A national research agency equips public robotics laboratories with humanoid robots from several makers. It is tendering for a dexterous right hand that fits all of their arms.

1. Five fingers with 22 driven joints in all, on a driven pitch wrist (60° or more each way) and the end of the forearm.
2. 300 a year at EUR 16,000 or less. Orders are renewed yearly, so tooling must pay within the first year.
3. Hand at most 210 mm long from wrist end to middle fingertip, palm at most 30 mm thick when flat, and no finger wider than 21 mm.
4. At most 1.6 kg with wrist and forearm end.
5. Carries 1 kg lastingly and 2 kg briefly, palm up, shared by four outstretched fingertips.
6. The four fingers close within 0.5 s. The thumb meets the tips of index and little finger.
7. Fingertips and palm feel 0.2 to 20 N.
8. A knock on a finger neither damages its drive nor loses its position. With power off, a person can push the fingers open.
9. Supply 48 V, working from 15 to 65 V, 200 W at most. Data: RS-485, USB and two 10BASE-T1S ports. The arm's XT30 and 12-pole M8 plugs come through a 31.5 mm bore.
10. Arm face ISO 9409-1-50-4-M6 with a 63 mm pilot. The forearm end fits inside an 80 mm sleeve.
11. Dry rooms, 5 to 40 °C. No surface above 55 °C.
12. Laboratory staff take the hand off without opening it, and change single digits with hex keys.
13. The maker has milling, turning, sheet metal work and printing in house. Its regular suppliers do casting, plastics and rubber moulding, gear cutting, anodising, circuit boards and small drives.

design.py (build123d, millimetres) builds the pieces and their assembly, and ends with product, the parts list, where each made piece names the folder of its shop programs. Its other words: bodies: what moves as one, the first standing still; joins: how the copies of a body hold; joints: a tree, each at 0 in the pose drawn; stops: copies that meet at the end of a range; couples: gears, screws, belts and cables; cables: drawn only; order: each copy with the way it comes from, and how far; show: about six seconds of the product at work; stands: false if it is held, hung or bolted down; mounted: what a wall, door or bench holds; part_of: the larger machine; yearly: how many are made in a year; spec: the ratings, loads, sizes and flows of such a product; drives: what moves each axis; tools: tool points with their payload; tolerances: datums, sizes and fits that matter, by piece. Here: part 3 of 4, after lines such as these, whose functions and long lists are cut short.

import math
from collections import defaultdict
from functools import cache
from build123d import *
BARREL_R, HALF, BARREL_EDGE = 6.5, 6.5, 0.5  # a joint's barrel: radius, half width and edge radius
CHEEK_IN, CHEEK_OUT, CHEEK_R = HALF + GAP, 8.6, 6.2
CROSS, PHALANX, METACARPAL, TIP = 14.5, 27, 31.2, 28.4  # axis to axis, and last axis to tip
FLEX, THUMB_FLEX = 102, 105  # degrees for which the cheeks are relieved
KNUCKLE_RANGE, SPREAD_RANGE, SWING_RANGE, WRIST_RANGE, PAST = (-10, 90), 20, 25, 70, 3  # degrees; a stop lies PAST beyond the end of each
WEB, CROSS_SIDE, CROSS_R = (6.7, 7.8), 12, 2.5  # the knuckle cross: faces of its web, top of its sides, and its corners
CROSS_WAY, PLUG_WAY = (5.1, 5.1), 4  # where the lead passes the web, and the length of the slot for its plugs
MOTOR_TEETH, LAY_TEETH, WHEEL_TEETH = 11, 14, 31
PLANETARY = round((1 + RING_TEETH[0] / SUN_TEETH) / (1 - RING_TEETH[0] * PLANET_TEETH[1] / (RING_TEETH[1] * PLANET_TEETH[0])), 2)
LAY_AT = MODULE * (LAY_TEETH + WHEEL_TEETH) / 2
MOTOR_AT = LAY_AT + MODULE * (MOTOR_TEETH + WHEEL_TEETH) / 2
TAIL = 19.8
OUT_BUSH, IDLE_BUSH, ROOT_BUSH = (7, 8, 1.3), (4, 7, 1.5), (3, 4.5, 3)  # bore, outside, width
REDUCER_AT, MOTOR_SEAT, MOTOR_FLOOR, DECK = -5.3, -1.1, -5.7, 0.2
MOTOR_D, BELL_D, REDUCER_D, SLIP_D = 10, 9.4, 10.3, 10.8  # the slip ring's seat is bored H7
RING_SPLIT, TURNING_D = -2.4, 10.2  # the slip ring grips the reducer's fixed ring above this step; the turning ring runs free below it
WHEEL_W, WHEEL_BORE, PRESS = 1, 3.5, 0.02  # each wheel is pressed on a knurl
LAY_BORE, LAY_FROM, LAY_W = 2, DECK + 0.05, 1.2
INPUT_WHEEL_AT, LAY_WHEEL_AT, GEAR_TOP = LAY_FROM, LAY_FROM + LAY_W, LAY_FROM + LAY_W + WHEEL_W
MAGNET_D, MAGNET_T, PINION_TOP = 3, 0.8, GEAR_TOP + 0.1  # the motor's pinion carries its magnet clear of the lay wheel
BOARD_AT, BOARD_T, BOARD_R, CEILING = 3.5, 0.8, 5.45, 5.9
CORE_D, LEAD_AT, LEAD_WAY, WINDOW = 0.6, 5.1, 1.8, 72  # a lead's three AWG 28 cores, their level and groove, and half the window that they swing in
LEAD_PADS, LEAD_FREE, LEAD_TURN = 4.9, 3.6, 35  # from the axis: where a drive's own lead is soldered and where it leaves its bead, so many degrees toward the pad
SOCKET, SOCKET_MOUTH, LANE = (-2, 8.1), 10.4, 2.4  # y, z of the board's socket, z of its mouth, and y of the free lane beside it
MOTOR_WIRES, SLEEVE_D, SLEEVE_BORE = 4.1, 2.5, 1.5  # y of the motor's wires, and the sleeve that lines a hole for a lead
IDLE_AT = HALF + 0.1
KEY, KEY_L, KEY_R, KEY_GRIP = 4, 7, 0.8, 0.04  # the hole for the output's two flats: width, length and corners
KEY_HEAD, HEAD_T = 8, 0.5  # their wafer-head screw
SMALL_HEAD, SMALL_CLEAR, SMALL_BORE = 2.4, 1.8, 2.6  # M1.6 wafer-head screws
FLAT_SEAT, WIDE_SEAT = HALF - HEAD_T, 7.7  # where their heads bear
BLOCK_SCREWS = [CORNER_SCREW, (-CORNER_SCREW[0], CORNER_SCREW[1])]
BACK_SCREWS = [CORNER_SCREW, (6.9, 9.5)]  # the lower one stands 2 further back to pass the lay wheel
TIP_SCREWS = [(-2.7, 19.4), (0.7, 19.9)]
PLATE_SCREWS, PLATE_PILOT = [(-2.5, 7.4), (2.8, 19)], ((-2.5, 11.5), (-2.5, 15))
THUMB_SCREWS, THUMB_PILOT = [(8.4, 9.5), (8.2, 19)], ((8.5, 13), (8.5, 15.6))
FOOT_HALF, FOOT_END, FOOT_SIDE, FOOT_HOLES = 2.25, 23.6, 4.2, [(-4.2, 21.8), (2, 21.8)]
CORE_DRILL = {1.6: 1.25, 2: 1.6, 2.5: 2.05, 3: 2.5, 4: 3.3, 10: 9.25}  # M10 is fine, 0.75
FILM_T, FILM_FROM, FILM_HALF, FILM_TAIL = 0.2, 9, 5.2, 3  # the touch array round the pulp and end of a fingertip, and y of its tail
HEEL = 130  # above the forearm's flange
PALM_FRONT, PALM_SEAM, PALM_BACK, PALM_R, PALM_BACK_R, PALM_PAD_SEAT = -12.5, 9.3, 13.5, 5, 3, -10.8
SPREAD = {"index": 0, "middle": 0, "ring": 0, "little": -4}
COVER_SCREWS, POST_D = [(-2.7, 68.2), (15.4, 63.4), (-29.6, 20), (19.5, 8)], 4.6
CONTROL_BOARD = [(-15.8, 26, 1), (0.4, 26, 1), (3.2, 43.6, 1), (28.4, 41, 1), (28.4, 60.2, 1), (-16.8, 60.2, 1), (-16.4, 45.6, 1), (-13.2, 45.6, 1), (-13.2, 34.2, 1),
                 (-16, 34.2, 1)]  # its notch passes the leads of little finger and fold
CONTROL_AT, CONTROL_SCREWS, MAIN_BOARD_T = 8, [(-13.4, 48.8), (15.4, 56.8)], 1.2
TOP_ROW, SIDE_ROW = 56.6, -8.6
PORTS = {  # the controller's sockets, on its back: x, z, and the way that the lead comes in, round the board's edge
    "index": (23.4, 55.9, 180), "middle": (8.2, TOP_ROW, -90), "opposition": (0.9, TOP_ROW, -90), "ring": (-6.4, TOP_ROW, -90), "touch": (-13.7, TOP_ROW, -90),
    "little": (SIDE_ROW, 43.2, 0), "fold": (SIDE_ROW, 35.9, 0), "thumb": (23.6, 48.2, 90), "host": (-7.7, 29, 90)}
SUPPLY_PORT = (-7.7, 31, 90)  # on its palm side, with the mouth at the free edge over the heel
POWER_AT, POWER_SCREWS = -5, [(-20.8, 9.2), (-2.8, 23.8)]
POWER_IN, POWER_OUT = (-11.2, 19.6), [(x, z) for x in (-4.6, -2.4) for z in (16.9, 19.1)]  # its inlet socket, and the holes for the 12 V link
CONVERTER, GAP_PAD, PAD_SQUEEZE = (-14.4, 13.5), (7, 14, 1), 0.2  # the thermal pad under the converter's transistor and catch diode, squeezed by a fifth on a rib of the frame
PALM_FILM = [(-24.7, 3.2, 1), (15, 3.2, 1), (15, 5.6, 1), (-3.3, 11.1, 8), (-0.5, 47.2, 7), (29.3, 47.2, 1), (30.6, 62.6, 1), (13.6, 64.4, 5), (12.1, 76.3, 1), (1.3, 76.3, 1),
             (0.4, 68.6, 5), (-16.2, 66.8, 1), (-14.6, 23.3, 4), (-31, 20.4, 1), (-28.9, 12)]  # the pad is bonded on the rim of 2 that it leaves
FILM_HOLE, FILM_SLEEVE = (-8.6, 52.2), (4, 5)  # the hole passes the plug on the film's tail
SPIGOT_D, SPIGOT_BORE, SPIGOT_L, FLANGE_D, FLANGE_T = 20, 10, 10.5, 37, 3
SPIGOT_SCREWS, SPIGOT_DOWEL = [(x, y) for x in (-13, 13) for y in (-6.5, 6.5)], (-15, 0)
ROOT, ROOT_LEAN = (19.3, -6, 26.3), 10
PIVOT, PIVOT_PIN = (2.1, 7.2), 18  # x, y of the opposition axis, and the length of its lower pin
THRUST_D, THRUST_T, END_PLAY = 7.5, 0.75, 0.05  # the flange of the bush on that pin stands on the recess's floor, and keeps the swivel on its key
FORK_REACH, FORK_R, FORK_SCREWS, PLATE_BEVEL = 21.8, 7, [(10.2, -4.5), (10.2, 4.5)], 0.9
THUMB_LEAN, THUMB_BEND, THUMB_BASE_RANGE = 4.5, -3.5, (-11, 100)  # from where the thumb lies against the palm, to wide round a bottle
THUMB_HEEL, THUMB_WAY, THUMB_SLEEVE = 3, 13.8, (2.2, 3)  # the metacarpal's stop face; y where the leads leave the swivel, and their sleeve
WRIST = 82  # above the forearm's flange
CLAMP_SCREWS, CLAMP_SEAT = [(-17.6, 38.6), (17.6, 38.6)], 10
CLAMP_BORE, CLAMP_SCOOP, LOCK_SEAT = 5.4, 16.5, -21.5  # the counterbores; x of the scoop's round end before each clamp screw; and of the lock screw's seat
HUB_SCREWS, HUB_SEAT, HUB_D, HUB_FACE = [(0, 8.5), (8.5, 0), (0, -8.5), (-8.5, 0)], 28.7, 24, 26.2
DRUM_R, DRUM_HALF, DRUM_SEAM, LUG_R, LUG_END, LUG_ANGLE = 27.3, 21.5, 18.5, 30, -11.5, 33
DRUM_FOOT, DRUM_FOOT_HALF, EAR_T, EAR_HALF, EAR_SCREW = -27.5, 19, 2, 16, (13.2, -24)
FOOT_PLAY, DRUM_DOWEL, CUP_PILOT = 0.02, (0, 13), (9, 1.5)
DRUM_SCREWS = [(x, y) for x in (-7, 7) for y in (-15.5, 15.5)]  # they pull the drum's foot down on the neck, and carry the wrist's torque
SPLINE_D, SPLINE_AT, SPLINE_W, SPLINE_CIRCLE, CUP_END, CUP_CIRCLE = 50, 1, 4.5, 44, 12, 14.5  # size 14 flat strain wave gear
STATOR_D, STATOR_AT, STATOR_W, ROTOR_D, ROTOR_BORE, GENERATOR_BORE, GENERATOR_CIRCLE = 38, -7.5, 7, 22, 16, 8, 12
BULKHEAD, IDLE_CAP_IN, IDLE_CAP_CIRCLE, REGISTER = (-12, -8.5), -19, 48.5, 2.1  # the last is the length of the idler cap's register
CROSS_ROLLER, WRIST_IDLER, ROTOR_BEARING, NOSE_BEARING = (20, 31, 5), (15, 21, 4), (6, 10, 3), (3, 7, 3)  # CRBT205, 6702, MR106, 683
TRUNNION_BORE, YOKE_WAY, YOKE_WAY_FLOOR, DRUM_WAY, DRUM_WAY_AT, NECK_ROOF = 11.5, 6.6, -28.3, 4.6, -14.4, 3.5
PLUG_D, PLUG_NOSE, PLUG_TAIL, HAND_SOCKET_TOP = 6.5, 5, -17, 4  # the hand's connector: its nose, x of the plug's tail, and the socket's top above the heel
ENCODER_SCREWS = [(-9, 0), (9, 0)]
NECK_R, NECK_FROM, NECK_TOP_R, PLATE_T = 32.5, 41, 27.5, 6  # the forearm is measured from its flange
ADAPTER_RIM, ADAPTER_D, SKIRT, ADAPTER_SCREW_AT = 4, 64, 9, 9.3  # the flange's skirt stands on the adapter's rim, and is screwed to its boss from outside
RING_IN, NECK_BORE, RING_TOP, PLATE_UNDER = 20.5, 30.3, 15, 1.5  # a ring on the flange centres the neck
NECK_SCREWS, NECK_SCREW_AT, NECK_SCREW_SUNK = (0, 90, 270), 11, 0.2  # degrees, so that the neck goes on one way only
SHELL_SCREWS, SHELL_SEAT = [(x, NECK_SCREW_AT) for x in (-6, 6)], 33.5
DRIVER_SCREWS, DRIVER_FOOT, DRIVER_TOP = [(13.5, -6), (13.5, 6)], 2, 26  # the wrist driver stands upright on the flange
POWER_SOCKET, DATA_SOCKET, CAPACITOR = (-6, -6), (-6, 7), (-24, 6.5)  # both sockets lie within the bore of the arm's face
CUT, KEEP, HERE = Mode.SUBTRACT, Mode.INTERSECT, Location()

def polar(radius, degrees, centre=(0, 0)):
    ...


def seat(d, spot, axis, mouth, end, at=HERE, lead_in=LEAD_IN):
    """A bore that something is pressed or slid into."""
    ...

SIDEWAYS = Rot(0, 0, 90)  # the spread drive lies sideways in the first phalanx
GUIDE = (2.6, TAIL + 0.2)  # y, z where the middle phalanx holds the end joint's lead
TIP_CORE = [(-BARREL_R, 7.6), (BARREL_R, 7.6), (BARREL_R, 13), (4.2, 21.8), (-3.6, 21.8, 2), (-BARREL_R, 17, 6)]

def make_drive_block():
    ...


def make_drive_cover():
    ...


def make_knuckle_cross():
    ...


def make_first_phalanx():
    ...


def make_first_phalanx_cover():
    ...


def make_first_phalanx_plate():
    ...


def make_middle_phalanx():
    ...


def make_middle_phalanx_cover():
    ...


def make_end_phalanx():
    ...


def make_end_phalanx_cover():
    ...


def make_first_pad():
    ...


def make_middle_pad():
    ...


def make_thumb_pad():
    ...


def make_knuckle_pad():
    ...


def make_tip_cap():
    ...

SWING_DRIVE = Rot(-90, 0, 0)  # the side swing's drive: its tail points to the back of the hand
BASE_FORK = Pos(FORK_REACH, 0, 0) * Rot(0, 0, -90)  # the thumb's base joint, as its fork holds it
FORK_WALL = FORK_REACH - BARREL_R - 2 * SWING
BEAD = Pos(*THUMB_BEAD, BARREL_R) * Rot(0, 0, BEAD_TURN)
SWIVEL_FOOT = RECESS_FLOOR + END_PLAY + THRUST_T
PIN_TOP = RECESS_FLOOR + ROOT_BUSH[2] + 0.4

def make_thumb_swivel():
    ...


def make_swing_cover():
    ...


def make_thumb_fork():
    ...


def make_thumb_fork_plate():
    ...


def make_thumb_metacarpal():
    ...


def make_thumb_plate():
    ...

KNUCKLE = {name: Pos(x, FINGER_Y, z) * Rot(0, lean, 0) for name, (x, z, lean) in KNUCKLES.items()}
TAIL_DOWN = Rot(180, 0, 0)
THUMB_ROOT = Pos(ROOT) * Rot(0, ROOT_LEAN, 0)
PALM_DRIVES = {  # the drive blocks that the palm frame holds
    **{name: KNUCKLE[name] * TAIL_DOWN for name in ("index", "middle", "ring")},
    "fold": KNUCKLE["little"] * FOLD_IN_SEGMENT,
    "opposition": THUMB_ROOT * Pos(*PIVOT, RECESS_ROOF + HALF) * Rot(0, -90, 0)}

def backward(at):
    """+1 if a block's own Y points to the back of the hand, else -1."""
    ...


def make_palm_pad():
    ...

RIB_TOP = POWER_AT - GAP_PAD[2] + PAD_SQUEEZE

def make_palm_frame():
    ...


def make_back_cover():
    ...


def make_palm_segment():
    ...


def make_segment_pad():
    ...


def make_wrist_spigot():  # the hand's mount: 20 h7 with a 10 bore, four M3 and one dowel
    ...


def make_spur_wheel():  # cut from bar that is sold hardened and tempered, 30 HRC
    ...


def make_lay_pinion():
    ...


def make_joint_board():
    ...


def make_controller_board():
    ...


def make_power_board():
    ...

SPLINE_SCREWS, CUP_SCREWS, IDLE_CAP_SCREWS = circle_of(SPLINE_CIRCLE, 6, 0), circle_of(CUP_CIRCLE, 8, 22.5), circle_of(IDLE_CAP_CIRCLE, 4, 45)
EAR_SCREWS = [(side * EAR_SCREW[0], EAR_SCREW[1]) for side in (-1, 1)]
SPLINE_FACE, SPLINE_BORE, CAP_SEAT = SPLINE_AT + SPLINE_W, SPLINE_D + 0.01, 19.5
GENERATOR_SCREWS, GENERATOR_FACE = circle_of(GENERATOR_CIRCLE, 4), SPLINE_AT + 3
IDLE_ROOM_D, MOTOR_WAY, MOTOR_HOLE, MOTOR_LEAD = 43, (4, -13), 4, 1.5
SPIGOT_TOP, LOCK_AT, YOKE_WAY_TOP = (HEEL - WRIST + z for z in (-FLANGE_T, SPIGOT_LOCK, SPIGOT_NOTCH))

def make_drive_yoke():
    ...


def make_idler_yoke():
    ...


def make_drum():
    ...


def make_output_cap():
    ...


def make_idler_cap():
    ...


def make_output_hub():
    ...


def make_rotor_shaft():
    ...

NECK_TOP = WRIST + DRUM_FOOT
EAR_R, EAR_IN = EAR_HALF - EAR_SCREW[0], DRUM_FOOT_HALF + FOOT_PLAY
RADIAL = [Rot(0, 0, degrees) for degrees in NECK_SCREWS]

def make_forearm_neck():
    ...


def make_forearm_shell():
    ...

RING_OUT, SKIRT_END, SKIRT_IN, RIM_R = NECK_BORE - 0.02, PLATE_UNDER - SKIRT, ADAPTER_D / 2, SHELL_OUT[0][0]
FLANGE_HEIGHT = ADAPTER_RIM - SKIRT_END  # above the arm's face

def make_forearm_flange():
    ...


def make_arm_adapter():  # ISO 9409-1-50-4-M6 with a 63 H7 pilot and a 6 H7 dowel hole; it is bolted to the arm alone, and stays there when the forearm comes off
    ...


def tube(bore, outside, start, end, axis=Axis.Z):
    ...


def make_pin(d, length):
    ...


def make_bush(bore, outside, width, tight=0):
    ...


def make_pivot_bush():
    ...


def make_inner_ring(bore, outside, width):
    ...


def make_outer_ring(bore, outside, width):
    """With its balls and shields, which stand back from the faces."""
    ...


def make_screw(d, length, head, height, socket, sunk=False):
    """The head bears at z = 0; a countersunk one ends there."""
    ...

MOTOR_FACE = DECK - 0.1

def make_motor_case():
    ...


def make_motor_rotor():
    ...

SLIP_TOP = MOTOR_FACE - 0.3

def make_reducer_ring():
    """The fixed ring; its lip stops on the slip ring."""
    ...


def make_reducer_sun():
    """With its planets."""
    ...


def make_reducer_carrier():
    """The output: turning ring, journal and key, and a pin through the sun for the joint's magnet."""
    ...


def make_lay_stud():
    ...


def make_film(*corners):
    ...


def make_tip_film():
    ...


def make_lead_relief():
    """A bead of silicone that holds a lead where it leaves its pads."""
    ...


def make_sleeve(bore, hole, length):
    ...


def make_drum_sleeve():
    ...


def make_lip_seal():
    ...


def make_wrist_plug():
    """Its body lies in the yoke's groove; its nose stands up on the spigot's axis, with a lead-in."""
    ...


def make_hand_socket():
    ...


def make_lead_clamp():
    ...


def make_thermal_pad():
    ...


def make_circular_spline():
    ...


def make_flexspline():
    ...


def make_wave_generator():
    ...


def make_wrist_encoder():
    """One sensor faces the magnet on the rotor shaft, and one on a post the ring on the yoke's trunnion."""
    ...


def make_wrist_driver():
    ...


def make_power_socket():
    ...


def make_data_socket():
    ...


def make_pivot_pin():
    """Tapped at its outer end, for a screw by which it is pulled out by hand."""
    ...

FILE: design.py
# ---------------------------------------------------------------- Where each copy stands, what holds it, and the order of assembly
places, bodies = defaultdict(list), {"forearm": []}
joins, joints, stops, couples, drives, tools, cables, order = [], [], [], [], [], [], [], []
X, Y, Z, DOWN = (1, 0, 0), (0, 1, 0), (0, 0, 1), (0, 0, -1)
FOREARM = Pos(0, 0, FLANGE_HEIGHT)
HAND, WRIST_AXIS = FOREARM * Pos(0, 0, HEEL), FOREARM * Pos(0, 0, WRIST)


def point(at, *local):
    return [round(v, 4) for v in (at * Pos(*local)).position]


def way(at, local, sign=1):
    return [round(sign * v, 6) for v in ((at * Pos(local)).position - at.position).normalized()]


def copy(piece, place, body):
    places[piece].append(place)
    name = f"{piece}-{len(places[piece])}"
    bodies.setdefault(body, []).append(name)
    return name


def put(names, at=HERE, local=Z, sign=1, travel=22):
    return {"put": [names] if isinstance(names, str) else list(names), "from": way(at, local, sign), "travel": travel}


def group(name, steps):
    return {"group": name, "steps": steps}


def along_x(x, y=0, z=0, turn=0, sign=1):
    """Stands a round piece on a link's X axis, with its own X toward the tail."""
    return Plane((x, y, z), x_dir=Z, z_dir=(sign, 0, 0)).location * Rot(0, 0, turn)


def along_y(x, y, z, sign=1):
    return Plane((x, y, z), x_dir=X, z_dir=(0, sign, 0)).location


def lead(d, *stations, finish="black plastic"):
    """A cable through stations (body, frame, point, direction)."""
    cables.append({"d": d, "finish": finish, "through": [[body, point(at, *spot), way(at, heading)] for body, at, spot, heading in stations]})


def cores(*stations):
    """A lead of three loose cores, 12 V, ground and bus, which bend one by one. It starts on a joint board.

    They are high-flex AWG 28: 165 strands of 0.025 copper alloy in FEP. Over a joint's stroke their curvature changes by 0.35 per mm at most,
    a strain range of 0.44 %, which that alloy bears elastically."""
    turn = lambda vector, about, degrees: vector.rotate(Axis((0, 0, 0), about), degrees) if about.length > 1e-6 else vector
    rows, before, aside = [], Vector(way(stations[0][1], stations[0][3])), Vector(way(stations[0][1], Y)) * 0.58 * CORE_D
    for body, at, spot, heading in stations:
        along = Vector(way(at, heading))
        aside, before = turn(aside, before.cross(along), before.get_angle(along)), along
        rows.append([(body, HERE, tuple((at * Pos(spot)).position + turn(aside, along, 120 * k)), tuple(along)) for k in range(3)])
    for core in zip(*rows):
        lead(CORE_D, *core)


def backwards(*stations):
    return [(*station[:3], tuple(-v for v in station[3])) for station in reversed(stations)]


def stop(joint, degrees, *between):
    stops.append({"joint": joint, "at": degrees, "between": list(between)})


def bearing(kind, place, shaft_body, seat_body):
    return [copy(f"{kind} inner ring", place, shaft_body), copy(f"{kind} outer ring", place, seat_body)]

class Joint:
    """One driven joint: the housing and cover with all that they hold, and the fork that takes its key and idler stub.

    at: the drive's frame; keyed: the same frame as the fork holds it; carried: True if the housing is on the moving link.
    A carried drive has a lead soldered in on the bench, which is plugged into the drive before it; the others are fed through their own socket."""
    RATIO = PLANETARY * WHEEL_TEETH / LAY_TEETH * WHEEL_TEETH / MOTOR_TEETH
    MOTOR_RATED, MOTOR_PEAK, EFFICIENCY = 0.0011, 0.0022, 0.68  # N m at the motor

    def __init__(self, name, at, housing, cover, own, other, carried, span, speed, axis, screws, keyed=None, long_screws=False):
        self.name, self.at, self.own, self.other, self.keyed = name, at, own, other, keyed or at
        sun, lay, rotor = f"{name} sun", f"{name} lay gear", f"{name} rotor"
        self.housing, self.cover = copy(*housing, own), copy(*cover, own)
        main, layshaft, motor_axis = at * along_x(0), at * along_x(0, 0, LAY_AT), at * along_x(0, 0, MOTOR_AT)
        bush = copy("Output bush", main * Pos(0, 0, REDUCER_AT - OUT_BUSH[2]), own)
        slip = copy("Slip ring", main, own)
        reducer = [copy("Reducer ring", main, own), copy("Reducer sun", main, sun), copy("Reducer carrier", self.keyed * along_x(0), other)]
        input_wheel = copy("Spur wheel", main * Pos(0, 0, INPUT_WHEEL_AT), sun)
        motor = [copy("Motor", motor_axis, own), copy("Motor rotor", motor_axis * Rot(0, 0, 180 + 180 / MOTOR_TEETH), rotor)]
        pinion = copy("Lay pinion", layshaft * Pos(0, 0, LAY_FROM) * Rot(0, 0, 180 / LAY_TEETH), lay)
        lay_wheel = copy("Spur wheel", layshaft * Pos(0, 0, LAY_WHEEL_AT), lay)
        stud = copy("Lay stud", layshaft * Pos(0, 0, DECK), own)
        magnets = [copy("Encoder magnet", main * Pos(0, 0, LAY_WHEEL_AT), other), copy("Encoder magnet", motor_axis * Pos(0, 0, PINION_TOP), rotor)]
        board = copy("Joint board", main * Pos(0, 0, BOARD_AT), own)
        reliefs = [copy("Lead relief", main * Pos(0, 0, BOARD_AT + BOARD_T) * Rot(0, 0, LEAD_TURN), own)] if carried else []
        kind, seat = ("Long cover screw", WIDE_SEAT) if long_screws else ("Cover screw", FLAT_SEAT)
        fixings = [copy(kind, at * along_x(seat, y, z), own) for y, z in screws]
        self.carrier = reducer[2]
        joins.extend([[bush, self.housing, "press"], [slip, self.housing, "press"], [reducer[0], slip, "press"],
                      [motor[0], self.housing, "glue"], [input_wheel, reducer[1], "press"], [lay_wheel, pinion, "press"], [magnets[0], self.carrier, "glue"],
                      [magnets[1], motor[1], "glue"], [board, self.housing, "glue"], *([relief, board, "glue"] for relief in reliefs)])
        self.steps = [put(self.housing), put(bush, at, X), put(slip, at, X),
                      group(sun, [put(reducer), put(input_wheel, at, X, travel=6)]), put(f"@{sun}", at, X), put(motor, at, X),
                      group(lay, [put(pinion), put(lay_wheel, at, X, travel=6)]), put(f"@{lay}", at, X), put(stud, at, X), put(magnets, at, X),
                      put(board, at, X), *({"put": [relief], "in_place": "poured"} for relief in reliefs), put(self.cover, at, X), put(fixings, at, X)]
        on, moves = (other, own) if carried else (own, other)
        self.joint = {"name": name, "type": "hinge", "on": on, "moves": moves, "at": point(at, 0, 0, 0), "axis": axis, "range": span}
        joints.append(self.joint)
        sense = -1 if carried else 1
        for body, z, driver, ratio, pair in ((sun, 0, name, sense * PLANETARY, [reducer[1], self.carrier]),
                                             (lay, LAY_AT, sun, -WHEEL_TEETH / LAY_TEETH, [pinion, input_wheel]),
                                             (rotor, MOTOR_AT, lay, -WHEEL_TEETH / MOTOR_TEETH, [motor[1], lay_wheel])):
            joints.append({"name": body, "type": "hinge", "on": own, "moves": body, "at": point(at, 0, 0, z), "axis": axis})
            couples.append({"follows": body, "drive": driver, "ratio": ratio, "between": pair, **({"unit": True} if body == sun else {})})
        rated, peak = (round(torque * self.RATIO * self.EFFICIENCY, 2) for torque in (self.MOTOR_RATED, self.MOTOR_PEAK))
        drives.append({"joint": name, "by": motor, "rated": rated, "peak": peak, "speed": speed, "brake": False})
        lead(0.6, (own, at, (MOTOR_FACE, MOTOR_WIRES, MOTOR_AT), X), (own, at, (BOARD_AT, MOTOR_WIRES, MOTOR_AT), X), finish="copper")

    def key_screw(self, *shut_cheek):
        """Clamps the cheek on the key's shoulder. The flats are tight in every cheek; one with a shut hole grips them all round."""
        joins.extend([self.carrier, cheek, "press"] for cheek in shut_cheek)
        return put(copy("Key screw", self.keyed * along_x(HEAD_T - CHEEK_OUT, sign=-1), self.other), self.at, X, -1, 8)

    def idler(self, cheek):
        bush = copy("Idler bush", self.at * along_x(IDLE_AT), self.other)
        joins.append([bush, cheek, "glue"])
        return put(bush, self.at, X, travel=10)

    def foot_screws(self, sign):
        """Two screws through a drive block's foot, from the side of its own Y that sign names."""
        return put([copy("Foot screw", self.at * along_y(x, sign * FOOT_HALF, z, sign), self.own) for x, z in FOOT_HOLES], self.at, Y, sign)

    def over(self, y, z, heading=Z):
        """A lead's station in the chamber over the board."""
        return self.own, self.at, (LEAD_AT, y, z), heading

    def inlet(self):
        """The end of a carried drive's own lead. The bead lies past the axis and turned to the pad, so that the lead is one easy arc that slackens as the joint bends."""
        return [self.over(*polar(r, 90 + LEAD_TURN), (0, *polar(1, 90 + LEAD_TURN))) for r in (LEAD_FREE, LEAD_PADS)]

    def socket(self):
        """A lead's start in the socket, and its way past the motor's sensor."""
        return self.over(SOCKET[0], SOCKET_MOUTH), self.over(-LANE, MOTOR_AT + 1)

    def lane(self):
        """The way of a lead that only passes through. The drive slides along it into its fork."""
        return self.over(LANE, SOCKET[1] - 1), self.over(LANE, MOTOR_AT + 1)

    def tail(self, side, heading=Z):
        return self.over(side * LEAD_WAY / 2.4, TAIL, heading)


def block(name, at, own, other, carried, span, speed, axis, keyed=None, kind="Drive"):
    return Joint(name, at, (f"{kind} block", at), (f"{kind} cover", at), own, other, carried, span, speed, axis, BLOCK_SCREWS, keyed)


def bond(piece, at, link, body, local=Y, sign=-1):
    name = copy(piece, at, body)
    joins.append([name, link, "glue"])
    return put(name, at, local, sign, 30)


def side_plate(piece, at, screws, body, joint, link):
    """Closes a link's fork on a joint: idler bush, plate, its screws, and the screw of the key."""
    plate = copy(piece, at, body)
    return [joint.idler(plate), put(plate, at, X), put([copy("Cover screw", at * along_x(WIDE_SEAT, y, z), body) for y, z in screws], at, X), joint.key_screw(link)]


def outer_links(digit, keyed, bend, parent, span):
    """The last two links, the same on fingers and thumb. Gives the middle joint, with the steps that build them."""
    at = keyed * Rot(bend, 0, 0)
    tip_at, middle_body, tip_body = at * Pos(0, 0, PHALANX), f"{digit} middle phalanx", f"{digit} end phalanx"
    middle = Joint(f"{digit} middle joint", at, ("Finger middle phalanx", at), ("Middle phalanx cover", at), middle_body, parent, True, span, 360, way(at, X), BACK_SCREWS, keyed, True)
    end = Joint(f"{digit} end joint", tip_at, ("Finger end phalanx", tip_at), ("End phalanx cover", tip_at), tip_body, middle_body, True, [0, 85], 360, way(at, X), TIP_SCREWS)
    end.steps[-2:-2] = [bond("Tip touch array", tip_at, end.housing, tip_body)]
    end.steps.append(bond("Fingertip cap", tip_at, end.housing, tip_body))
    middle.next = end
    middle.steps[-2:-2] = [group(tip_body, end.steps), put(f"@{tip_body}", at, X), end.idler(middle.cover)]
    middle.steps += [end.key_screw(middle.housing), bond("Middle pad", at, middle.housing, middle_body)]
    cores(*middle.socket(), middle.over(0.1, 16.9, (0, 1, 0.45)), middle.over(*GUIDE, (0, 0.45, 1)), *end.inlet())
    lead(FILM_T, *end.socket(), end.over(FILM_TAIL, TAIL - 1), end.over(FILM_TAIL, TIP_CORE[3][1]), finish="orange plastic")
    tools.append({"on": end.steps[-1]["put"][0], "at": point(tip_at, 0, -7.5, 22), "payload_kg": 0.25})
    return middle


def finger(digit, base):
    """A finger from its knuckle block to its tip. Gives the knuckle joint, with the steps that build the whole."""
    at = HAND * KNUCKLE[digit]
    cross_body, first_body = f"{digit} cross", f"{digit} first phalanx"
    knuckle = block(f"{digit} knuckle", at * TAIL_DOWN, base, cross_body, False, list(KNUCKLE_RANGE), 360, way(at, X))
    cross = copy("Knuckle cross", at, cross_body)
    first_at = at * Pos(0, 0, CROSS) * Rot(0, SPREAD[digit], 0)
    spread = Joint(f"{digit} spread", first_at * SIDEWAYS, ("Finger first phalanx", first_at), ("First phalanx cover", first_at), first_body, cross_body, True,
                   [-SPREAD_RANGE - SPREAD[digit], SPREAD_RANGE - SPREAD[digit]], 360, way(at, Y), BACK_SCREWS, at * Pos(0, 0, CROSS) * SIDEWAYS, True)
    middle = outer_links(digit, first_at * Pos(0, 0, PHALANX), 0, first_body, [0, FLEX - 2])
    spread.steps[-2:-2] = [group(middle.own, middle.steps), put(f"@{middle.own}", first_at, X)]  # it is plugged in before the cover goes on
    spread.steps += [*side_plate("First phalanx plate", first_at, PLATE_SCREWS, first_body, middle, spread.housing), bond("First pad", first_at, spread.housing, first_body)]
    spread.joint["after"] = {knuckle.name: 80}  # bent, a finger swings clear of its neighbours
    knuckle.steps = [put(cross), group(first_body, spread.steps), put(f"@{first_body}", at, Z), spread.idler(cross), spread.key_screw(),
                     bond("Cross sleeve", at * Pos(*CROSS_WAY, WEB[0] - 0.45), cross, cross_body, Z, -1),
                     group(f"{digit} block", knuckle.steps), put(f"@{digit} block", at, Z, -1), knuckle.idler(cross), knuckle.key_screw(), bond("Knuckle pad", at, cross, cross_body)]
    stop(knuckle.name, KNUCKLE_RANGE[0] - PAST, cross, knuckle.housing)
    for side in (-1, 1):
        stop(spread.name, side * (SPREAD_RANGE + PAST) - SPREAD[digit], cross, spread.cover)
    cores(*spread.socket(), spread.over(-LEAD_AT, TAIL + 0.6), *middle.inlet())
    knuckle.through = [*backwards(spread.over(-0.4, -0.6, (0, 0.1, 1)), *spread.inlet()), (cross_body, at, (*CROSS_WAY, sum(WEB) / 2), DOWN), *knuckle.lane()]
    return knuckle


def thumb():
    """The thumb from its opposition drive to its tip. Gives the opposition joint, with the steps that build the whole, and the joints of side swing and base."""
    root = HAND * THUMB_ROOT
    opposition = block("thumb opposition", HAND * PALM_DRIVES["opposition"], "palm", "thumb swivel", False, [0, 100], 300, way(root, Z, -1))
    swing = Joint("thumb swing", root * SWING_DRIVE, ("Thumb swivel", root), ("Swing cover", root * SWING_DRIVE), "thumb swivel", "thumb fork", False, [-SWING_RANGE, SWING_RANGE], 300,
                  way(root, X), BLOCK_SCREWS, root)
    sleeve = bond("Swivel sleeve", root * Pos(LEAD_AT, THUMB_WAY, BARREL_R), swing.housing, swing.own, Z, 1)
    bead = copy("Lead relief", root * BEAD * Pos(-LEAD_FREE, 0, 0), swing.own)  # holds the leads that turn with the thumb
    fork = copy("Thumb fork", root, "thumb fork")
    lean = ROOT_LEAN - THUMB_LEAN
    at = root * BASE_FORK * Rot(lean, 0, 0)
    base = block("thumb base", at, "thumb metacarpal", "thumb fork", True, [lean + end for end in THUMB_BASE_RANGE], 300, way(at, X, -1), root * BASE_FORK)
    shell = copy("Thumb metacarpal", at, base.own)
    middle = outer_links("thumb", at * Pos(0, 0, METACARPAL), THUMB_BEND, base.own, [0, 90 - THUMB_BEND])
    for joint in (opposition, middle, middle.next):
        joint.joint["after"] = {base.name: 55}  # the thumb first stands off from the index finger
    limb = [put(shell), group("thumb base block", base.steps), put("@thumb base block", at, X), base.foot_screws(-1), group(middle.own, middle.steps), put(f"@{middle.own}", at, X),
            *side_plate("Thumb plate", at, THUMB_SCREWS, base.own, middle, shell), bond("Thumb pad", at, base.housing, base.own)]
    plate = copy("Thumb fork plate", root, "thumb fork")
    pivot = copy("Pivot bush", root * Pos(*PIVOT, SWIVEL_FOOT - THRUST_T), swing.own)
    joins.extend([[bead, swing.housing, "glue"], [pivot, swing.housing, "press"], [opposition.carrier, swing.housing, "press"]])  # this key needs no screw: the bush's flange keeps it in
    # The limb comes first. Its lead, plug and all, is laid in the open swing drive before the cover goes on, and then in the fork's groove, which the plate shuts
    opposition.steps = [put(fork), group(base.own, limb), group(swing.own, swing.steps), put(f"@{swing.own}", root, Z, -1, 30), swing.idler(fork), swing.key_screw(),
                        put(pivot, root, Z, -1), put(f"@{base.own}", at, X), base.idler(plate), put(plate, at, X),
                        put([copy("Cover screw", root * along_y(x, -WIDE_SEAT, z, -1), "thumb fork") for x, z in FORK_SCREWS], at, X), base.key_screw(fork), sleeve,
                        {"put": [bead], "in_place": "poured"}, group("opposition block", opposition.steps), put("@opposition block", root, Z)]
    stop(base.name, lean + THUMB_BASE_RANGE[1] + PAST, shell, fork)
    stop(swing.name, SWING_RANGE + PAST, fork, swing.cover)
    cores(*base.socket(), base.over(0.5, TAIL, (0, 0.5, 1)), base.over(3, METACARPAL - 6.4, (0, 0.5, 1)), *middle.inlet())
    return opposition, swing, base


# The palm, with fingers, thumb and boards screwed in from behind
frame = copy("Palm frame", HAND, "palm")
palm = [put(frame)]
roots = {}
for digit in ("index", "middle", "ring"):
    roots[digit] = finger(digit, "palm")
    palm += [group(f"{digit} finger", roots[digit].steps), put(f"@{digit} finger", HAND, Y, travel=35), roots[digit].foot_screws(-1)]

LITTLE = HAND * KNUCKLE["little"]
roots["fold"] = fold = block("palm fold", HAND * PALM_DRIVES["fold"], "palm", "palm segment", False, [0, 35], 200, way(LITTLE, Z), kind="Fold")
segment = copy("Palm segment", LITTLE, "palm segment")
roots["little"] = little = finger("little", "palm segment")
palm += [group("little finger on its segment", [put(segment), group("fold block", fold.steps), put("@fold block", LITTLE, X), fold.idler(segment), fold.key_screw(),
                                                group("little finger", little.steps), put("@little finger", LITTLE, X), little.foot_screws(-1),
                                                bond("Segment pad", LITTLE, segment, "palm segment")]),
         put("@little finger on its segment", HAND, Y, travel=35), fold.foot_screws(backward(PALM_DRIVES["fold"]))]

roots["opposition"], swing, thumb_base = thumb()
pin = copy("Pivot pin", HAND * THUMB_ROOT * Pos(*PIVOT, PIN_TOP - PIVOT_PIN), "palm")  # shut in by the spigot's flange
joins.append([pin, frame, "press"])  # H7 on h8, a sliding fit: the join stands for the flange that keeps the pin in. To change the thumb, a foot screw in its thread pulls it out by hand
palm += [group("thumb", roots["opposition"].steps), put("@thumb", HAND, Y, travel=40), put(pin, THUMB_ROOT, Z, -1, 30),
         roots["opposition"].foot_screws(backward(PALM_DRIVES["opposition"]))]

palm += [bond("Palm touch array", HAND * Pos(0, PALM_PAD_SEAT, 0), frame, "palm"), bond("Palm sleeve", HAND * along_y(FILM_HOLE[0], PALM_PAD_SEAT, FILM_HOLE[1]), frame, "palm", sign=1),
         bond("Thermal pad", HAND * Pos(CONVERTER[0], RIB_TOP, CONVERTER[1]), frame, "palm", sign=1)]
# The controller takes the 12 V link's plug and goes down between the other leads, which are then plugged in on its back
for piece, y, spots in (("Power board", POWER_AT, POWER_SCREWS), ("Controller board", CONTROL_AT, CONTROL_SCREWS)):
    palm += [put(copy(piece, HAND * along_y(0, y, 0) * Rot(0, 0, 180), "palm"), HAND, Y),
             put([copy("Small screw", HAND * along_y(x, y + MAIN_BOARD_T, z), "palm") for x, z in spots], HAND, Y)]
spigot, dowel = copy("Wrist spigot", HAND, "palm"), copy("Spigot dowel", HAND * Pos(*SPIGOT_DOWEL, 0.3 - FLANGE_T), "palm")
joins.append([dowel, frame, "press"])
back_cover = copy("Back cover", HAND, "palm")
stop(roots["opposition"].name, -PAST, swing.housing, back_cover)
palm += [put(dowel, HAND, Z, -1), group("spigot", [put(spigot), bond("Hand socket", HAND, spigot, "palm", Z, 1)]), put("@spigot", HAND, Z, -1),
         put([copy("Sunk screw", HAND * Pos(x, y, -FLANGE_T) * TAIL_DOWN, "palm") for x, y in SPIGOT_SCREWS], HAND, Z, -1), bond("Palm pad", HAND, frame, "palm"),
         put(back_cover, HAND, Y), put([copy("Small screw", HAND * along_y(x, PALM_BACK - 2, z), "palm") for x, z in COVER_SCREWS], HAND, Y)]

# The wrist drive in its drum
W = WRIST_AXIS
drum, output_cap, idler_cap = (copy(piece, W, "forearm") for piece in ("Wrist drum", "Output cap", "Idler cap"))
stator, rotor, shaft = copy("Wrist stator", W, "forearm"), copy("Wrist rotor", W, "wrist rotor"), copy("Rotor shaft", W, "wrist rotor")
gear_set = [copy("Circular spline", W, "forearm"), copy("Flexspline", W, "palm"), copy("Wave generator", W, "wrist rotor")]
hub = copy("Output hub", W, "palm")
rear = bearing("Rotor bearing", W * along_x(BULKHEAD[1] - ROTOR_BEARING[2]), "wrist rotor", "forearm")
nose = bearing("Nose bearing", W * along_x(CUP_END), "wrist rotor", "palm")
roller = bearing("Crossed roller bearing", W * along_x(CUP_END), "palm", "forearm")
idler = bearing("Wrist idler bearing", W * along_x(IDLE_CAP_IN - WRIST_IDLER[2] - 0.1), "palm", "forearm")
magnet, encoder = copy("Wrist magnet", W * along_x(BULKHEAD[0] - 1.2), "wrist rotor"), copy("Wrist encoder", W, "forearm")
drive_yoke, idler_yoke = copy("Drive yoke", W, "palm"), copy("Idler yoke", W, "palm")
clamp, ring, wrist_plug = copy("Lead clamp", W, "palm"), copy("Wrist ring magnet", W * along_x(IDLE_CAP_IN), "palm"), copy("Wrist plug", W, "palm")
seal, grommet = copy("Output seal", W, "forearm"), copy("Motor grommet", W * along_x(BULKHEAD[1], *MOTOR_WAY, sign=-1), "forearm")
# The wave generator finds its centre in the splines before the compound round the rotor's two bearings sets
joins += [[stator, drum, "glue"], [rotor, shaft, "glue"], [magnet, shaft, "glue"], [rear[0], shaft, "press"], [rear[1], drum, "glue"], [grommet, drum, "glue"],
          [nose[0], shaft, "press"], [nose[1], hub, "glue"], [roller[0], hub, "press"], [roller[1], output_cap, "press"], [seal, output_cap, "press"],
          [idler[0], idler_yoke, "press"],  # an h6 push fit, so that this half of the yoke comes off by hand
          [idler[1], idler_cap, "glue"], [drive_yoke, spigot, "clamp"], [idler_yoke, spigot, "clamp"], *([piece, idler_yoke, "glue"] for piece in (wrist_plug, clamp, ring))]
wrist = [put(drum), bond("Drum sleeve", W, drum, "forearm", Z), put(grommet, W, X, travel=35), put(stator, W, X, travel=35),
         group("wrist rotor", [put(shaft), put(rear, W, X, -1), put(nose, W, X), put(rotor, W, X, travel=30), put(gear_set[2], W, X),
                               put([copy("Small screw", W * along_x(GENERATOR_FACE, y, z), "wrist rotor") for y, z in GENERATOR_SCREWS], W, X)]),
         put("@wrist rotor", W, X, travel=40), put(gear_set[0], W, X),
         group("wrist output", [put(output_cap), put(roller, W, X, -1), put(hub, W, X), put(seal, W, X), put(gear_set[1], W, X, -1),
                                put([copy("Cup screw", W * along_x(CUP_END - 2, y, z, sign=-1), "palm") for y, z in CUP_SCREWS], W, X, -1)]),
         put("@wrist output", W, X, travel=30), put([copy("Spline screw", W * along_x(CAP_SEAT, y, z), "forearm") for y, z in SPLINE_SCREWS], W, X, travel=30),
         put(magnet, W, X, -1), put(encoder, W, X, -1), put([copy("Small screw", W * along_x(BULKHEAD[0] - 2.6, y, z, sign=-1), "forearm") for y, z in ENCODER_SCREWS], W, X, -1),
         # On the bench, with the cheek on an anvil, the bearing is pressed on the trunnion by its inner ring; then the harness is laid in the yoke's open groove.
         # Its bare tails go through ring and cap, and down the drum's sleeve while the drum is open; the yoke waits beside it on their slack until the cap is screwed on.
         # The tails are drawn down as the bearing's outer ring slides into the cap, which takes no force
         group("idler side", [put(idler_yoke), put(idler, W, X), put(wrist_plug, W, Z, -1, 15), put([clamp, ring], W, X)]),
         put(idler_cap, W, X, -1), put([copy("Cap screw", W * along_x(-DRUM_HALF, y, z, sign=-1), "forearm") for y, z in IDLE_CAP_SCREWS], W, X, -1),
         put("@idler side", W, X, -1, 35)]
joints += [{"name": "wrist pitch", "type": "hinge", "on": "forearm", "moves": "palm", "at": point(W, 0, 0, 0), "axis": X, "range": [-WRIST_RANGE, WRIST_RANGE]},
           {"name": "wrist rotor", "type": "hinge", "on": "forearm", "moves": "wrist rotor", "at": point(W, 0, 0, 0), "axis": X}]
couples.append({"follows": "wrist rotor", "drive": "wrist pitch", "ratio": -100, "between": [gear_set[2], gear_set[1]], "unit": True})
drives.append({"joint": "wrist pitch", "by": [stator, rotor], "rated": 5, "peak": 11, "speed": 240, "brake": False})
for side in (-1, 1):
    stop("wrist pitch", side * (WRIST_RANGE + PAST), drive_yoke, output_cap)

# The forearm, the yoke that clamps the hand on it, and the adapter that joins it to the arm
F = FOREARM
flange, neck, adapter = copy("Forearm flange", F, "forearm"), copy("Forearm neck", F, "forearm"), copy("Arm adapter", HERE, "forearm")
sockets = [copy("Power socket", F * Pos(*POWER_SOCKET), "forearm"), copy("Data socket", F * Pos(*DATA_SOCKET), "forearm")]
capacitor, drum_dowel = copy("Inlet capacitor", F * Pos(*CAPACITOR, RING_TOP), "forearm"), copy("Drum dowel", F * Pos(*DRUM_DOWEL, NECK_TOP - 3), "forearm")
joins += [[sockets[0], flange, "glue"], [capacitor, flange, "glue"], [drum_dowel, neck, "press"]]
foot = put([copy("Drum screw", F * Pos(x, y, NECK_TOP - NECK_ROOF) * TAIL_DOWN, "forearm") for x, y in DRUM_SCREWS], F, Z, -1, 55)
ears = [put([copy("Ear screw", W * along_y(x, side * (EAR_IN + EAR_T), z, side), "forearm") for x, z in EAR_SCREWS], F, Y, side) for side in (-1, 1)]
order += [put(flange), put([*sockets, capacitor]), put(copy("Wrist driver", F * Pos(0, 0, PLATE_T), "forearm")),
          put([copy("Ear screw", F * Pos(x, y, PLATE_T + DRIVER_FOOT), "forearm") for x, y in DRIVER_SCREWS], travel=30),
          # The harness is soldered to the sockets and the wrist plugged into its driver while the neck stands 40 above the flange; their loops then lie in it
          group("wrist on its neck", [put(neck), put(drum_dowel), group("wrist drive", wrist), put("@wrist drive", travel=15), foot, *ears]), put("@wrist on its neck", travel=40),
          *(put(copy("Sunk screw", F * at * along_x(NECK_R - NECK_SCREW_SUNK, 0, NECK_SCREW_AT), "forearm"), at, X) for at in RADIAL)]
for side in (-1, 1):
    order += [put(copy("Forearm shell", F * Rot(0, 0, 90 + 90 * side), "forearm"), F, Y, side, 45),
              put([copy("Shell screw", F * along_y(x, side * SHELL_SEAT, z, side), "forearm") for x, z in SHELL_SCREWS], F, Y, side)]
order += [put(drive_yoke, W, X, travel=35), put([copy("Hub screw with thread lock", W * along_x(HUB_SEAT, y, z), "palm") for y, z in HUB_SCREWS], W, X),
          group("hand", palm), put("@hand", travel=20),  # the closed hand drops into the collar and on to the plug; three screws free it again
          put([copy("Clamp screw", W * along_x(CLAMP_SEAT, y, z), "palm") for y, z in CLAMP_SCREWS], W, X, travel=40),
          put(copy("Clamp screw", W * along_x(LOCK_SEAT, 0, LOCK_AT, sign=-1), "palm"), W, X, -1, 30),  # locks the spigot against walking out
          put(adapter, HERE, Z, -1, 15), *(put(copy("Adapter screw", at * along_x(RIM_R - NECK_SCREW_SUNK, 0, ADAPTER_SCREW_AT), "forearm"), at, X) for at in RADIAL)]


# Leads in the palm
UNDER_BOARD, OVER_BOARD, TURN_R, BOARD_TOP = CONTROL_AT - 2.3, CONTROL_AT + MAIN_BOARD_T + 0.9, 2.2, CONTROL_BOARD[4][1]


def plug(name, aside=0, edge=None, back=False):
    """A lead's last stretch: up past the controller's edge, so far before its socket, and in. back: it comes from under the board.
    Two leads share a six-pole plug, each to one side."""
    x, z, heading = PORTS[name]
    dx, dz = polar(1, heading)

    def station(before, y, along):
        u, v = polar(-before, heading, polar(aside, heading + 90, (x, z)))
        return "palm", HAND, (u, y, v), along

    turn = [station(edge, UNDER_BOARD, (-dx, 0, -dz))] * back + [station(edge + TURN_R, OVER_BOARD - TURN_R, Y), station(edge, OVER_BOARD, (dx, 0, dz))] if edge else []
    return [*turn, station(1.6, OVER_BOARD, (dx, 0, dz))]


def in_palm(spot, heading):
    return "palm", HAND, spot, heading


TOP_EDGE = BOARD_TOP + 0.4 - TOP_ROW
for side in (-1, 1):
    tail = lambda name: [*(roots[name].socket() if side < 0 else roots[name].through), roots[name].tail(side)]
    cores(*tail("index"), in_palm((29.2, 1.4, 55.6 + 0.8 * side), Y), *plug("index", -1.2 * side, 4.2))
    cores(*tail("middle"), roots["middle"].over(side * LEAD_WAY / 2.4, FOOT_END - 1), *plug("middle", 1.2 * side, TOP_EDGE))
    cores(*tail("ring"), in_palm((-4.6, 1.6, 55.8 + 0.7 * side), Y), *plug("ring", 1.2 * side, TOP_EDGE, True))
    cores(*tail("little"), ("palm", LITTLE, (11.5, 4.4 - 0.75 * side, -23.8), (1, 0.25, -0.1)), *plug("little", -1.2 * side, 3.8))  # from the segment into the palm
cores(*roots["fold"].socket(), roots["fold"].tail(0), in_palm((-5.4, 1.8, 42.8), Y), in_palm((-9, UNDER_BOARD - 0.2, 39), (-1, 0, -1)), *plug("fold", 0, 3.8, True))
cores(*roots["opposition"].socket(), roots["opposition"].tail(0), roots["opposition"].over(0.9, FOOT_END, (-0.1, 0.5, 1)), *plug("opposition", 0, TOP_EDGE, True))
lead(0.4, in_palm((FILM_HOLE[0], PALM_PAD_SEAT, FILM_HOLE[1]), Y), in_palm((FILM_HOLE[0], 0, FILM_HOLE[1]), Y), *plug("touch", 0, TOP_EDGE, True), finish="orange plastic")

# The thumb's lead passes through fork and swivel. From the bead it and the swing drive's rise in a loop under the cover, which is still 3 slack at the ends of the opposition
THUMB = HAND * THUMB_ROOT
through = [*backwards(*thumb_base.inlet()), ("thumb fork", THUMB, (FORK_WALL, -LEAD_AT, -3), (-1, 0, 0.9)), ("thumb fork", THUMB, (10.5, -LEAD_AT, 0), (-1, 0, 0)),
           ("thumb fork", THUMB, (7.8, -LEAD_AT, 0), (-1, 0, 0)), ("thumb fork", THUMB, (LEAD_AT, -2.2, 0), Y), *swing.lane(), swing.over(-0.4, 16.5, (0, -1, 0))]
for side, start in ((-1, swing.socket()[:1]), (1, through)):
    y = THUMB_WAY + 0.5 * side
    cores(*start, swing.over(-BARREL_R, y, (0, -1, 0)), (swing.own, THUMB, (2.6, y - 0.4, BARREL_R + 2.4), (-1, -0.3, 0)),
          *((swing.own, THUMB * BEAD, (x, 0.7 * side, z), (-1, 0, up)) for x, z, up in ((2, 0.7, -0.2), (0, 1.3, 1))),
          ("palm", THUMB, (2.6 + 0.8 * side, 17.2, 15.6), (0.1, -0.15, 1)), *plug("thumb", -1.2 * side))
for k, (x, z) in enumerate(POWER_OUT):  # four AWG 20, two for each pole, in a loop that lets the controller stand 15 above its posts
    mouth, rise = (SUPPLY_PORT[0] - 3 + 2 * k, CONTROL_AT - 1, SUPPLY_PORT[1] - 4), 1.5 * (k % 2)
    lead(1.4, in_palm((x, POWER_AT + MAIN_BOARD_T, z), Y), in_palm((x, 1 + rise, z - 4.8), (0, 0.2, -1)), in_palm((x - 5.2, 3.6 + rise, z - 10), (-1, 0.4, 0)),
         in_palm((x - 10.4, 5.6 + rise, z - 4.8), (0, 0.1, 1)), in_palm(mouth, Z), finish="red plastic" if k < 2 else "black plastic")

# The hand's socket has its own leads, which are plugged in on the two boards
lead(2.5, in_palm((0.6, 2.6, HAND_SOCKET_TOP), Z), in_palm((-3.4, 8.4, 15), (-0.5, 0.5, 1)), in_palm((PORTS["host"][0], OVER_BOARD + 0.4, PORTS["host"][1] - 1.6), Z))
for side in (-1, 1):
    x, y, z, r = POWER_IN[0] + side, POWER_AT + MAIN_BOARD_T + 1, POWER_IN[1] + 4.2, 4.2
    lead(1.4, in_palm((side - 1.5, 0, HAND_SOCKET_TOP), Z), in_palm((x + 4, 3, 14), (-0.7, 0.4, 1)), in_palm((x, y + 2 * r, z), Z), in_palm((x, y + r, z + r), (0, -1, 0)),
         in_palm((x, y, z), DOWN))

DRIVER_PLUGS, LOOP_R, LOOP_AT = PLATE_T + DRIVER_TOP, 9.5, 42.6


def in_forearm(spot, heading):
    return "forearm", F, spot, heading


def hoop(start, end, z):
    """Up at one place, over in a half circle, and down at another."""
    across = Vector(end) - Vector(start)
    return in_forearm((*start, z), Z), in_forearm(tuple(Vector(start) + across / 2 + (0, 0, z + across.length / 2)), tuple(across)), in_forearm((*end, z), DOWN)


def through_wrist(d, y, x0, y0, top):
    """From a socket in the flange round a service loop, up the drum, out through the idler trunnion, and along the yoke to the wrist's plug."""
    groove, under, side = YOKE_WAY_FLOOR + 1.9, YOKE_WAY_TOP - YOKE_WAY / 2, math.copysign(1, y0)
    lead(d, in_forearm((x0, y0, PLATE_T + top), Z), in_forearm((x0, y0, 22), Z), in_forearm((LOOP_R, y + 2 * side * LOOP_R, LOOP_AT), X),
         in_forearm((2 * LOOP_R, y + side * LOOP_R, LOOP_AT), (0, -side, 0)), in_forearm((LOOP_R, y, LOOP_AT), (-1, 0, 0)), in_forearm((DRUM_WAY_AT + 8, y, LOOP_AT), (-1, 0, 0)),
         ("forearm", W, (DRUM_WAY_AT, y, DRUM_FOOT - 4), Z), ("forearm", W, (DRUM_WAY_AT, y, -18), Z), ("forearm", W, (-15.9, y, -8), (-0.2, 0, 1)),
         ("palm", W, (-21, y, 0.4), (-0.87, 0, 0.5)), ("palm", W, (groove, y, 10), Z), ("palm", W, (groove, y, under - 9.4), Z), ("palm", W, (PLUG_TAIL, y, under), X))


through_wrist(2.5, 1.5, *DATA_SOCKET, 8)
for side in (-1, 1):
    through_wrist(1.4, 0.75 * side - 1.7, POWER_SOCKET[0] + 2.5 * side, POWER_SOCKET[1], 7)
for d, (x, y), top in ((2, POWER_SOCKET, 7), (1.5, DATA_SOCKET, 8)):
    lead(d, in_forearm((x - 2.5, y, PLATE_T + top), Z), *hoop((x - 2.5, y), (6, y), DRIVER_PLUGS))
lead(2, in_forearm((*POWER_SOCKET, PLATE_T + 7), Z), *hoop((-18, -8), CAPACITOR, RING_TOP + 20))


def to_driver(y, side):
    """Down from the drum, round a service loop, and into the wrist driver."""
    return [("forearm", W, (DRUM_WAY_AT, y, DRUM_FOOT - 4), DOWN), in_forearm((-14, side * 15, 30), (0, 0.4 * side, -1)), in_forearm((-7, side * 20, 19), X),
            *hoop((0, side * 20), (6, side * 12), DRIVER_PLUGS)]


lead(MOTOR_LEAD, ("forearm", W, (STATOR_AT, *MOTOR_WAY), (-1, 0, 0)), ("forearm", W, (BULKHEAD[0] + 2, *MOTOR_WAY), (-1, 0, 0)), ("forearm", W, (DRUM_WAY_AT, 3.9, -18), DOWN),
     *to_driver(3.9, 1), finish="copper")

lead(1, ("forearm", W, (BULKHEAD[0] - 2.2, -4.1, -5), DOWN), *to_driver(-4.1, -1))


def copies(piece, shape):
    return [place * shape for place in places[piece]]


if __name__ == "__main__":
    assembly = Compound(children=[
        *copies("Palm frame", make_palm_frame()),  # Palm frame
        *copies("Back cover", make_back_cover()),  # Back cover
        *copies("Palm segment", make_palm_segment()),  # Palm segment
        *copies("Wrist spigot", make_wrist_spigot()),  # Wrist spigot
        *copies("Drive block", make_drive_block()),  # Drive block
        *copies("Drive cover", make_drive_cover()),  # Drive cover
        *copies("Fold block", make_drive_block()),  # Fold block
        *copies("Fold cover", make_drive_cover()),  # Fold cover
        *copies("Knuckle cross", make_knuckle_cross()),  # Knuckle cross
        *copies("Finger first phalanx", make_first_phalanx()),  # Finger first phalanx
        *copies("First phalanx cover", make_first_phalanx_cover()),  # First phalanx cover
        *copies("First phalanx plate", make_first_phalanx_plate()),  # First phalanx plate
        *copies("Finger middle phalanx", make_middle_phalanx()),  # Finger middle phalanx
        *copies("Middle phalanx cover", make_middle_phalanx_cover()),  # Middle phalanx cover
        *copies("Finger end phalanx", make_end_phalanx()),  # Finger end phalanx
        *copies("End phalanx cover", make_end_phalanx_cover()),  # End phalanx cover
        *copies("Thumb swivel", make_thumb_swivel()),  # Thumb swivel
        *copies("Swing cover", make_swing_cover()),  # Swing cover
        *copies("Thumb fork", make_thumb_fork()),  # Thumb fork
        *copies("Thumb fork plate", make_thumb_fork_plate()),  # Thumb fork plate
        *copies("Thumb metacarpal", make_thumb_metacarpal()),  # Thumb metacarpal
        *copies("Thumb plate", make_thumb_plate()),  # Thumb plate
        *copies("Palm pad", make_palm_pad()),  # Palm pad
        *copies("Segment pad", make_segment_pad()),  # Segment pad
        *copies("Knuckle pad", make_knuckle_pad()),  # Knuckle pad
        *copies("First pad", make_first_pad()),  # First pad
        *copies("Middle pad", make_middle_pad()),  # Middle pad
        *copies("Thumb pad", make_thumb_pad()),  # Thumb pad
        *copies("Fingertip cap", make_tip_cap()),  # Fingertip cap
        *copies("Spur wheel", make_spur_wheel()),  # Spur wheel
        *copies("Lay pinion", make_lay_pinion()),  # Lay pinion
        *copies("Joint board", make_joint_board()),  # Joint board
        *copies("Controller board", make_controller_board()),  # Controller board
        *copies("Power board", make_power_board()),  # Power board
        *copies("Drive yoke", make_drive_yoke()),  # Drive yoke
        *copies("Idler yoke", make_idler_yoke()),  # Idler yoke
        *copies("Wrist drum", make_drum()),  # Wrist drum
        *copies("Output cap", make_output_cap()),  # Output cap
        *copies("Idler cap", make_idler_cap()),  # Idler cap
        *copies("Output hub", make_output_hub()),  # Output hub
        *copies("Rotor shaft", make_rotor_shaft()),  # Rotor shaft
        *copies("Forearm neck", make_forearm_neck()),  # Forearm neck
        *copies("Forearm shell", make_forearm_shell()),  # Forearm shell
        *copies("Forearm flange", make_forearm_flange()),  # Forearm flange
        *copies("Arm adapter", make_arm_adapter()),  # Arm adapter
        *copies("Motor", make_motor_case()),  # Motor
        *copies("Motor rotor", make_motor_rotor()),  # Motor rotor
        *copies("Reducer ring", make_reducer_ring()),  # Reducer ring
        *copies("Reducer sun", make_reducer_sun()),  # Reducer sun
        *copies("Reducer carrier", make_reducer_carrier()),  # Reducer carrier
        *copies("Slip ring", tube(REDUCER_D, SLIP_D, RING_SPLIT, SLIP_TOP)),  # Slip ring
        *copies("Lay stud", make_lay_stud()),  # Lay stud
        *copies("Encoder magnet", tube(0, MAGNET_D, 0, MAGNET_T)),  # Encoder magnet
        *copies("Output bush", make_bush(*OUT_BUSH, PRESS)),  # Output bush
        *copies("Idler bush", make_bush(*IDLE_BUSH)),  # Idler bush
        *copies("Pivot bush", make_pivot_bush()),  # Pivot bush
        *copies("Pivot pin", make_pivot_pin()),  # Pivot pin
        *copies("Spigot dowel", make_pin(2, 6)),  # Spigot dowel
        *copies("Drum dowel", make_pin(3, 6)),  # Drum dowel
        *copies("Tip touch array", make_tip_film()),  # Tip touch array
        *copies("Palm touch array", make_film(*PALM_FILM)),  # Palm touch array
        *copies("Thermal pad", make_thermal_pad()),  # Thermal pad
        *copies("Lead relief", make_lead_relief()),  # Lead relief
        *copies("Cross sleeve", make_sleeve(SLEEVE_BORE, SLEEVE_D, 2)),  # Cross sleeve
        *copies("Swivel sleeve", make_sleeve(*THUMB_SLEEVE, 1)),  # Swivel sleeve
        *copies("Palm sleeve", make_sleeve(*FILM_SLEEVE, 7)),  # Palm sleeve
        *copies("Drum sleeve", make_drum_sleeve()),  # Drum sleeve
        *copies("Lead clamp", make_lead_clamp()),  # Lead clamp
        *copies("Motor grommet", make_sleeve(MOTOR_LEAD, MOTOR_HOLE, 2)),  # Motor grommet
        *copies("Output seal", make_lip_seal()),  # Output seal
        *copies("Wrist plug", make_wrist_plug()),  # Wrist plug
        *copies("Hand socket", make_hand_socket()),  # Hand socket
        *copies("Key screw", make_screw(2, 4, KEY_HEAD, HEAD_T, 1.3)),  # Key screw
        *copies("Cover screw", make_screw(1.6, 4, SMALL_HEAD, HEAD_T, 0.9)),  # Cover screw
        *copies("Long cover screw", make_screw(1.6, 6, SMALL_HEAD, HEAD_T, 0.9)),  # Long cover screw
        *copies("Foot screw", make_screw(2, 8, 3.8, 2, 1.5)),  # Foot screw
        *copies("Small screw", make_screw(2, 6, 3.8, 2, 1.5)),  # Small screw
        *copies("Sunk screw", make_screw(3, 8, 6.72, 1.86, 2, sunk=True)),  # Sunk screw
        *copies("Wrist stator", tube(ROTOR_D + 0.8, STATOR_D, STATOR_AT, STATOR_AT + STATOR_W, Axis.X)),  # Wrist stator
        *copies("Wrist rotor", tube(ROTOR_BORE, ROTOR_D, STATOR_AT, STATOR_AT + STATOR_W, Axis.X)),  # Wrist rotor
        *copies("Circular spline", make_circular_spline()),  # Circular spline
        *copies("Flexspline", make_flexspline()),  # Flexspline
        *copies("Wave generator", make_wave_generator()),  # Wave generator
        *copies("Crossed roller bearing inner ring", make_inner_ring(*CROSS_ROLLER)),  # Crossed roller bearing inner ring
        *copies("Crossed roller bearing outer ring", make_outer_ring(*CROSS_ROLLER)),  # Crossed roller bearing outer ring
        *copies("Wrist idler bearing inner ring", make_inner_ring(*WRIST_IDLER)),  # Wrist idler bearing inner ring
        *copies("Wrist idler bearing outer ring", make_outer_ring(*WRIST_IDLER)),  # Wrist idler bearing outer ring
        *copies("Rotor bearing inner ring", make_inner_ring(*ROTOR_BEARING)),  # Rotor bearing inner ring
        *copies("Rotor bearing outer ring", make_outer_ring(*ROTOR_BEARING)),  # Rotor bearing outer ring
        *copies("Nose bearing inner ring", make_inner_ring(*NOSE_BEARING)),  # Nose bearing inner ring
        *copies("Nose bearing outer ring", make_outer_ring(*NOSE_BEARING)),  # Nose bearing outer ring
        *copies("Wrist magnet", tube(0, 5, 0, 1)),  # Wrist magnet
        *copies("Wrist ring magnet", tube(TRUNNION_BORE, 14, 0, 1)),  # Wrist ring magnet
        *copies("Wrist encoder", make_wrist_encoder()),  # Wrist encoder
        *copies("Wrist driver", make_wrist_driver()),  # Wrist driver
        *copies("Inlet capacitor", tube(0, 10, 0, 20)),  # Inlet capacitor
        *copies("Power socket", make_power_socket()),  # Power socket
        *copies("Data socket", make_data_socket()),  # Data socket
        *copies("Cup screw", make_screw(2.5, 6, 4.5, 2.5, 2)),  # Cup screw
        *copies("Spline screw", make_screw(3, 25, 5.7, 1.65, 2)),  # Spline screw
        *copies("Cap screw", make_screw(2, 6, 4.48, 1.24, 1.3, sunk=True)),  # Cap screw
        *copies("Ear screw", make_screw(2.5, 6, 4.5, 2.5, 2)),  # Ear screw
        *copies("Drum screw", make_screw(3, 8, 5.7, 1.65, 2)),  # Drum screw
        *copies("Adapter screw", make_screw(4, 10, 8.96, 2.48, 2.5, sunk=True)),  # Adapter screw
        *copies("Shell screw", make_screw(3, 8, 5.7, 1.65, 2)),  # Shell screw
        *copies("Hub screw with thread lock", make_screw(4, 8, 7.6, 2.2, 2.5)),  # Hub screw with thread lock
        *copies("Clamp screw", make_screw(2.5, 16, 4.5, 2.5, 2)),  # Clamp screw
    ])

SILVER, GREY, DARK, BLACK = (f"{colour} anodised aluminium" for colour in ("#b4b5ba", "#9b9ca5", "#6f7078", "#2c2c2e"))
RUBBER, HARD, SOFT = "#5a5f61 rubber", "aluminium 7075-T6", "aluminium 6061-T6"


def made(folder, material, finish):
    return {"folder": folder, "material": material, "finish": finish}


def bought(name, grams, finish="steel", material="steel", **more):
    return {"bought": name, "grams": grams, "finish": finish, "material": material, **more}


def thread(d, length, male=True, start=0):
    return [{"male": male, "d": d, "pitch": round(d - CORE_DRILL[d], 2), "from": [0, 0, start], "to": [0, 0, start - length]}]


def rings(kind, name, grams):
    return {f"{kind} inner ring": bought(name, round(0.35 * grams, 2)), f"{kind} outer ring": bought(name, round(0.65 * grams, 2))}


def key_flats(*frames):
    """Both flanks of each key's hole are finished in one set-up, and gauged."""
    return [{"at": point(at, -CHEEK_IN - 0.7, side * KEY / 2, 0), "place": 0.012} for at in frames for side in (-1, 1)]


def register(size, *on_its_skin, at=HERE):
    """A bore or a spigot that centres or grips another piece. JS and js stand for the fit whose middle is drawn."""
    return [{"at": point(at, *on_its_skin), "size": size}]


def slip_seat(at=HERE):
    return register("H7", RING_SPLIT / 2, -SLIP_D / 2, 0, at=at)


def foot_fit(y, z):
    """The drum's foot and the ears that lie against it."""
    return [{"at": [0, side * y, z], "place": 0.015} for side in (-1, 1)]
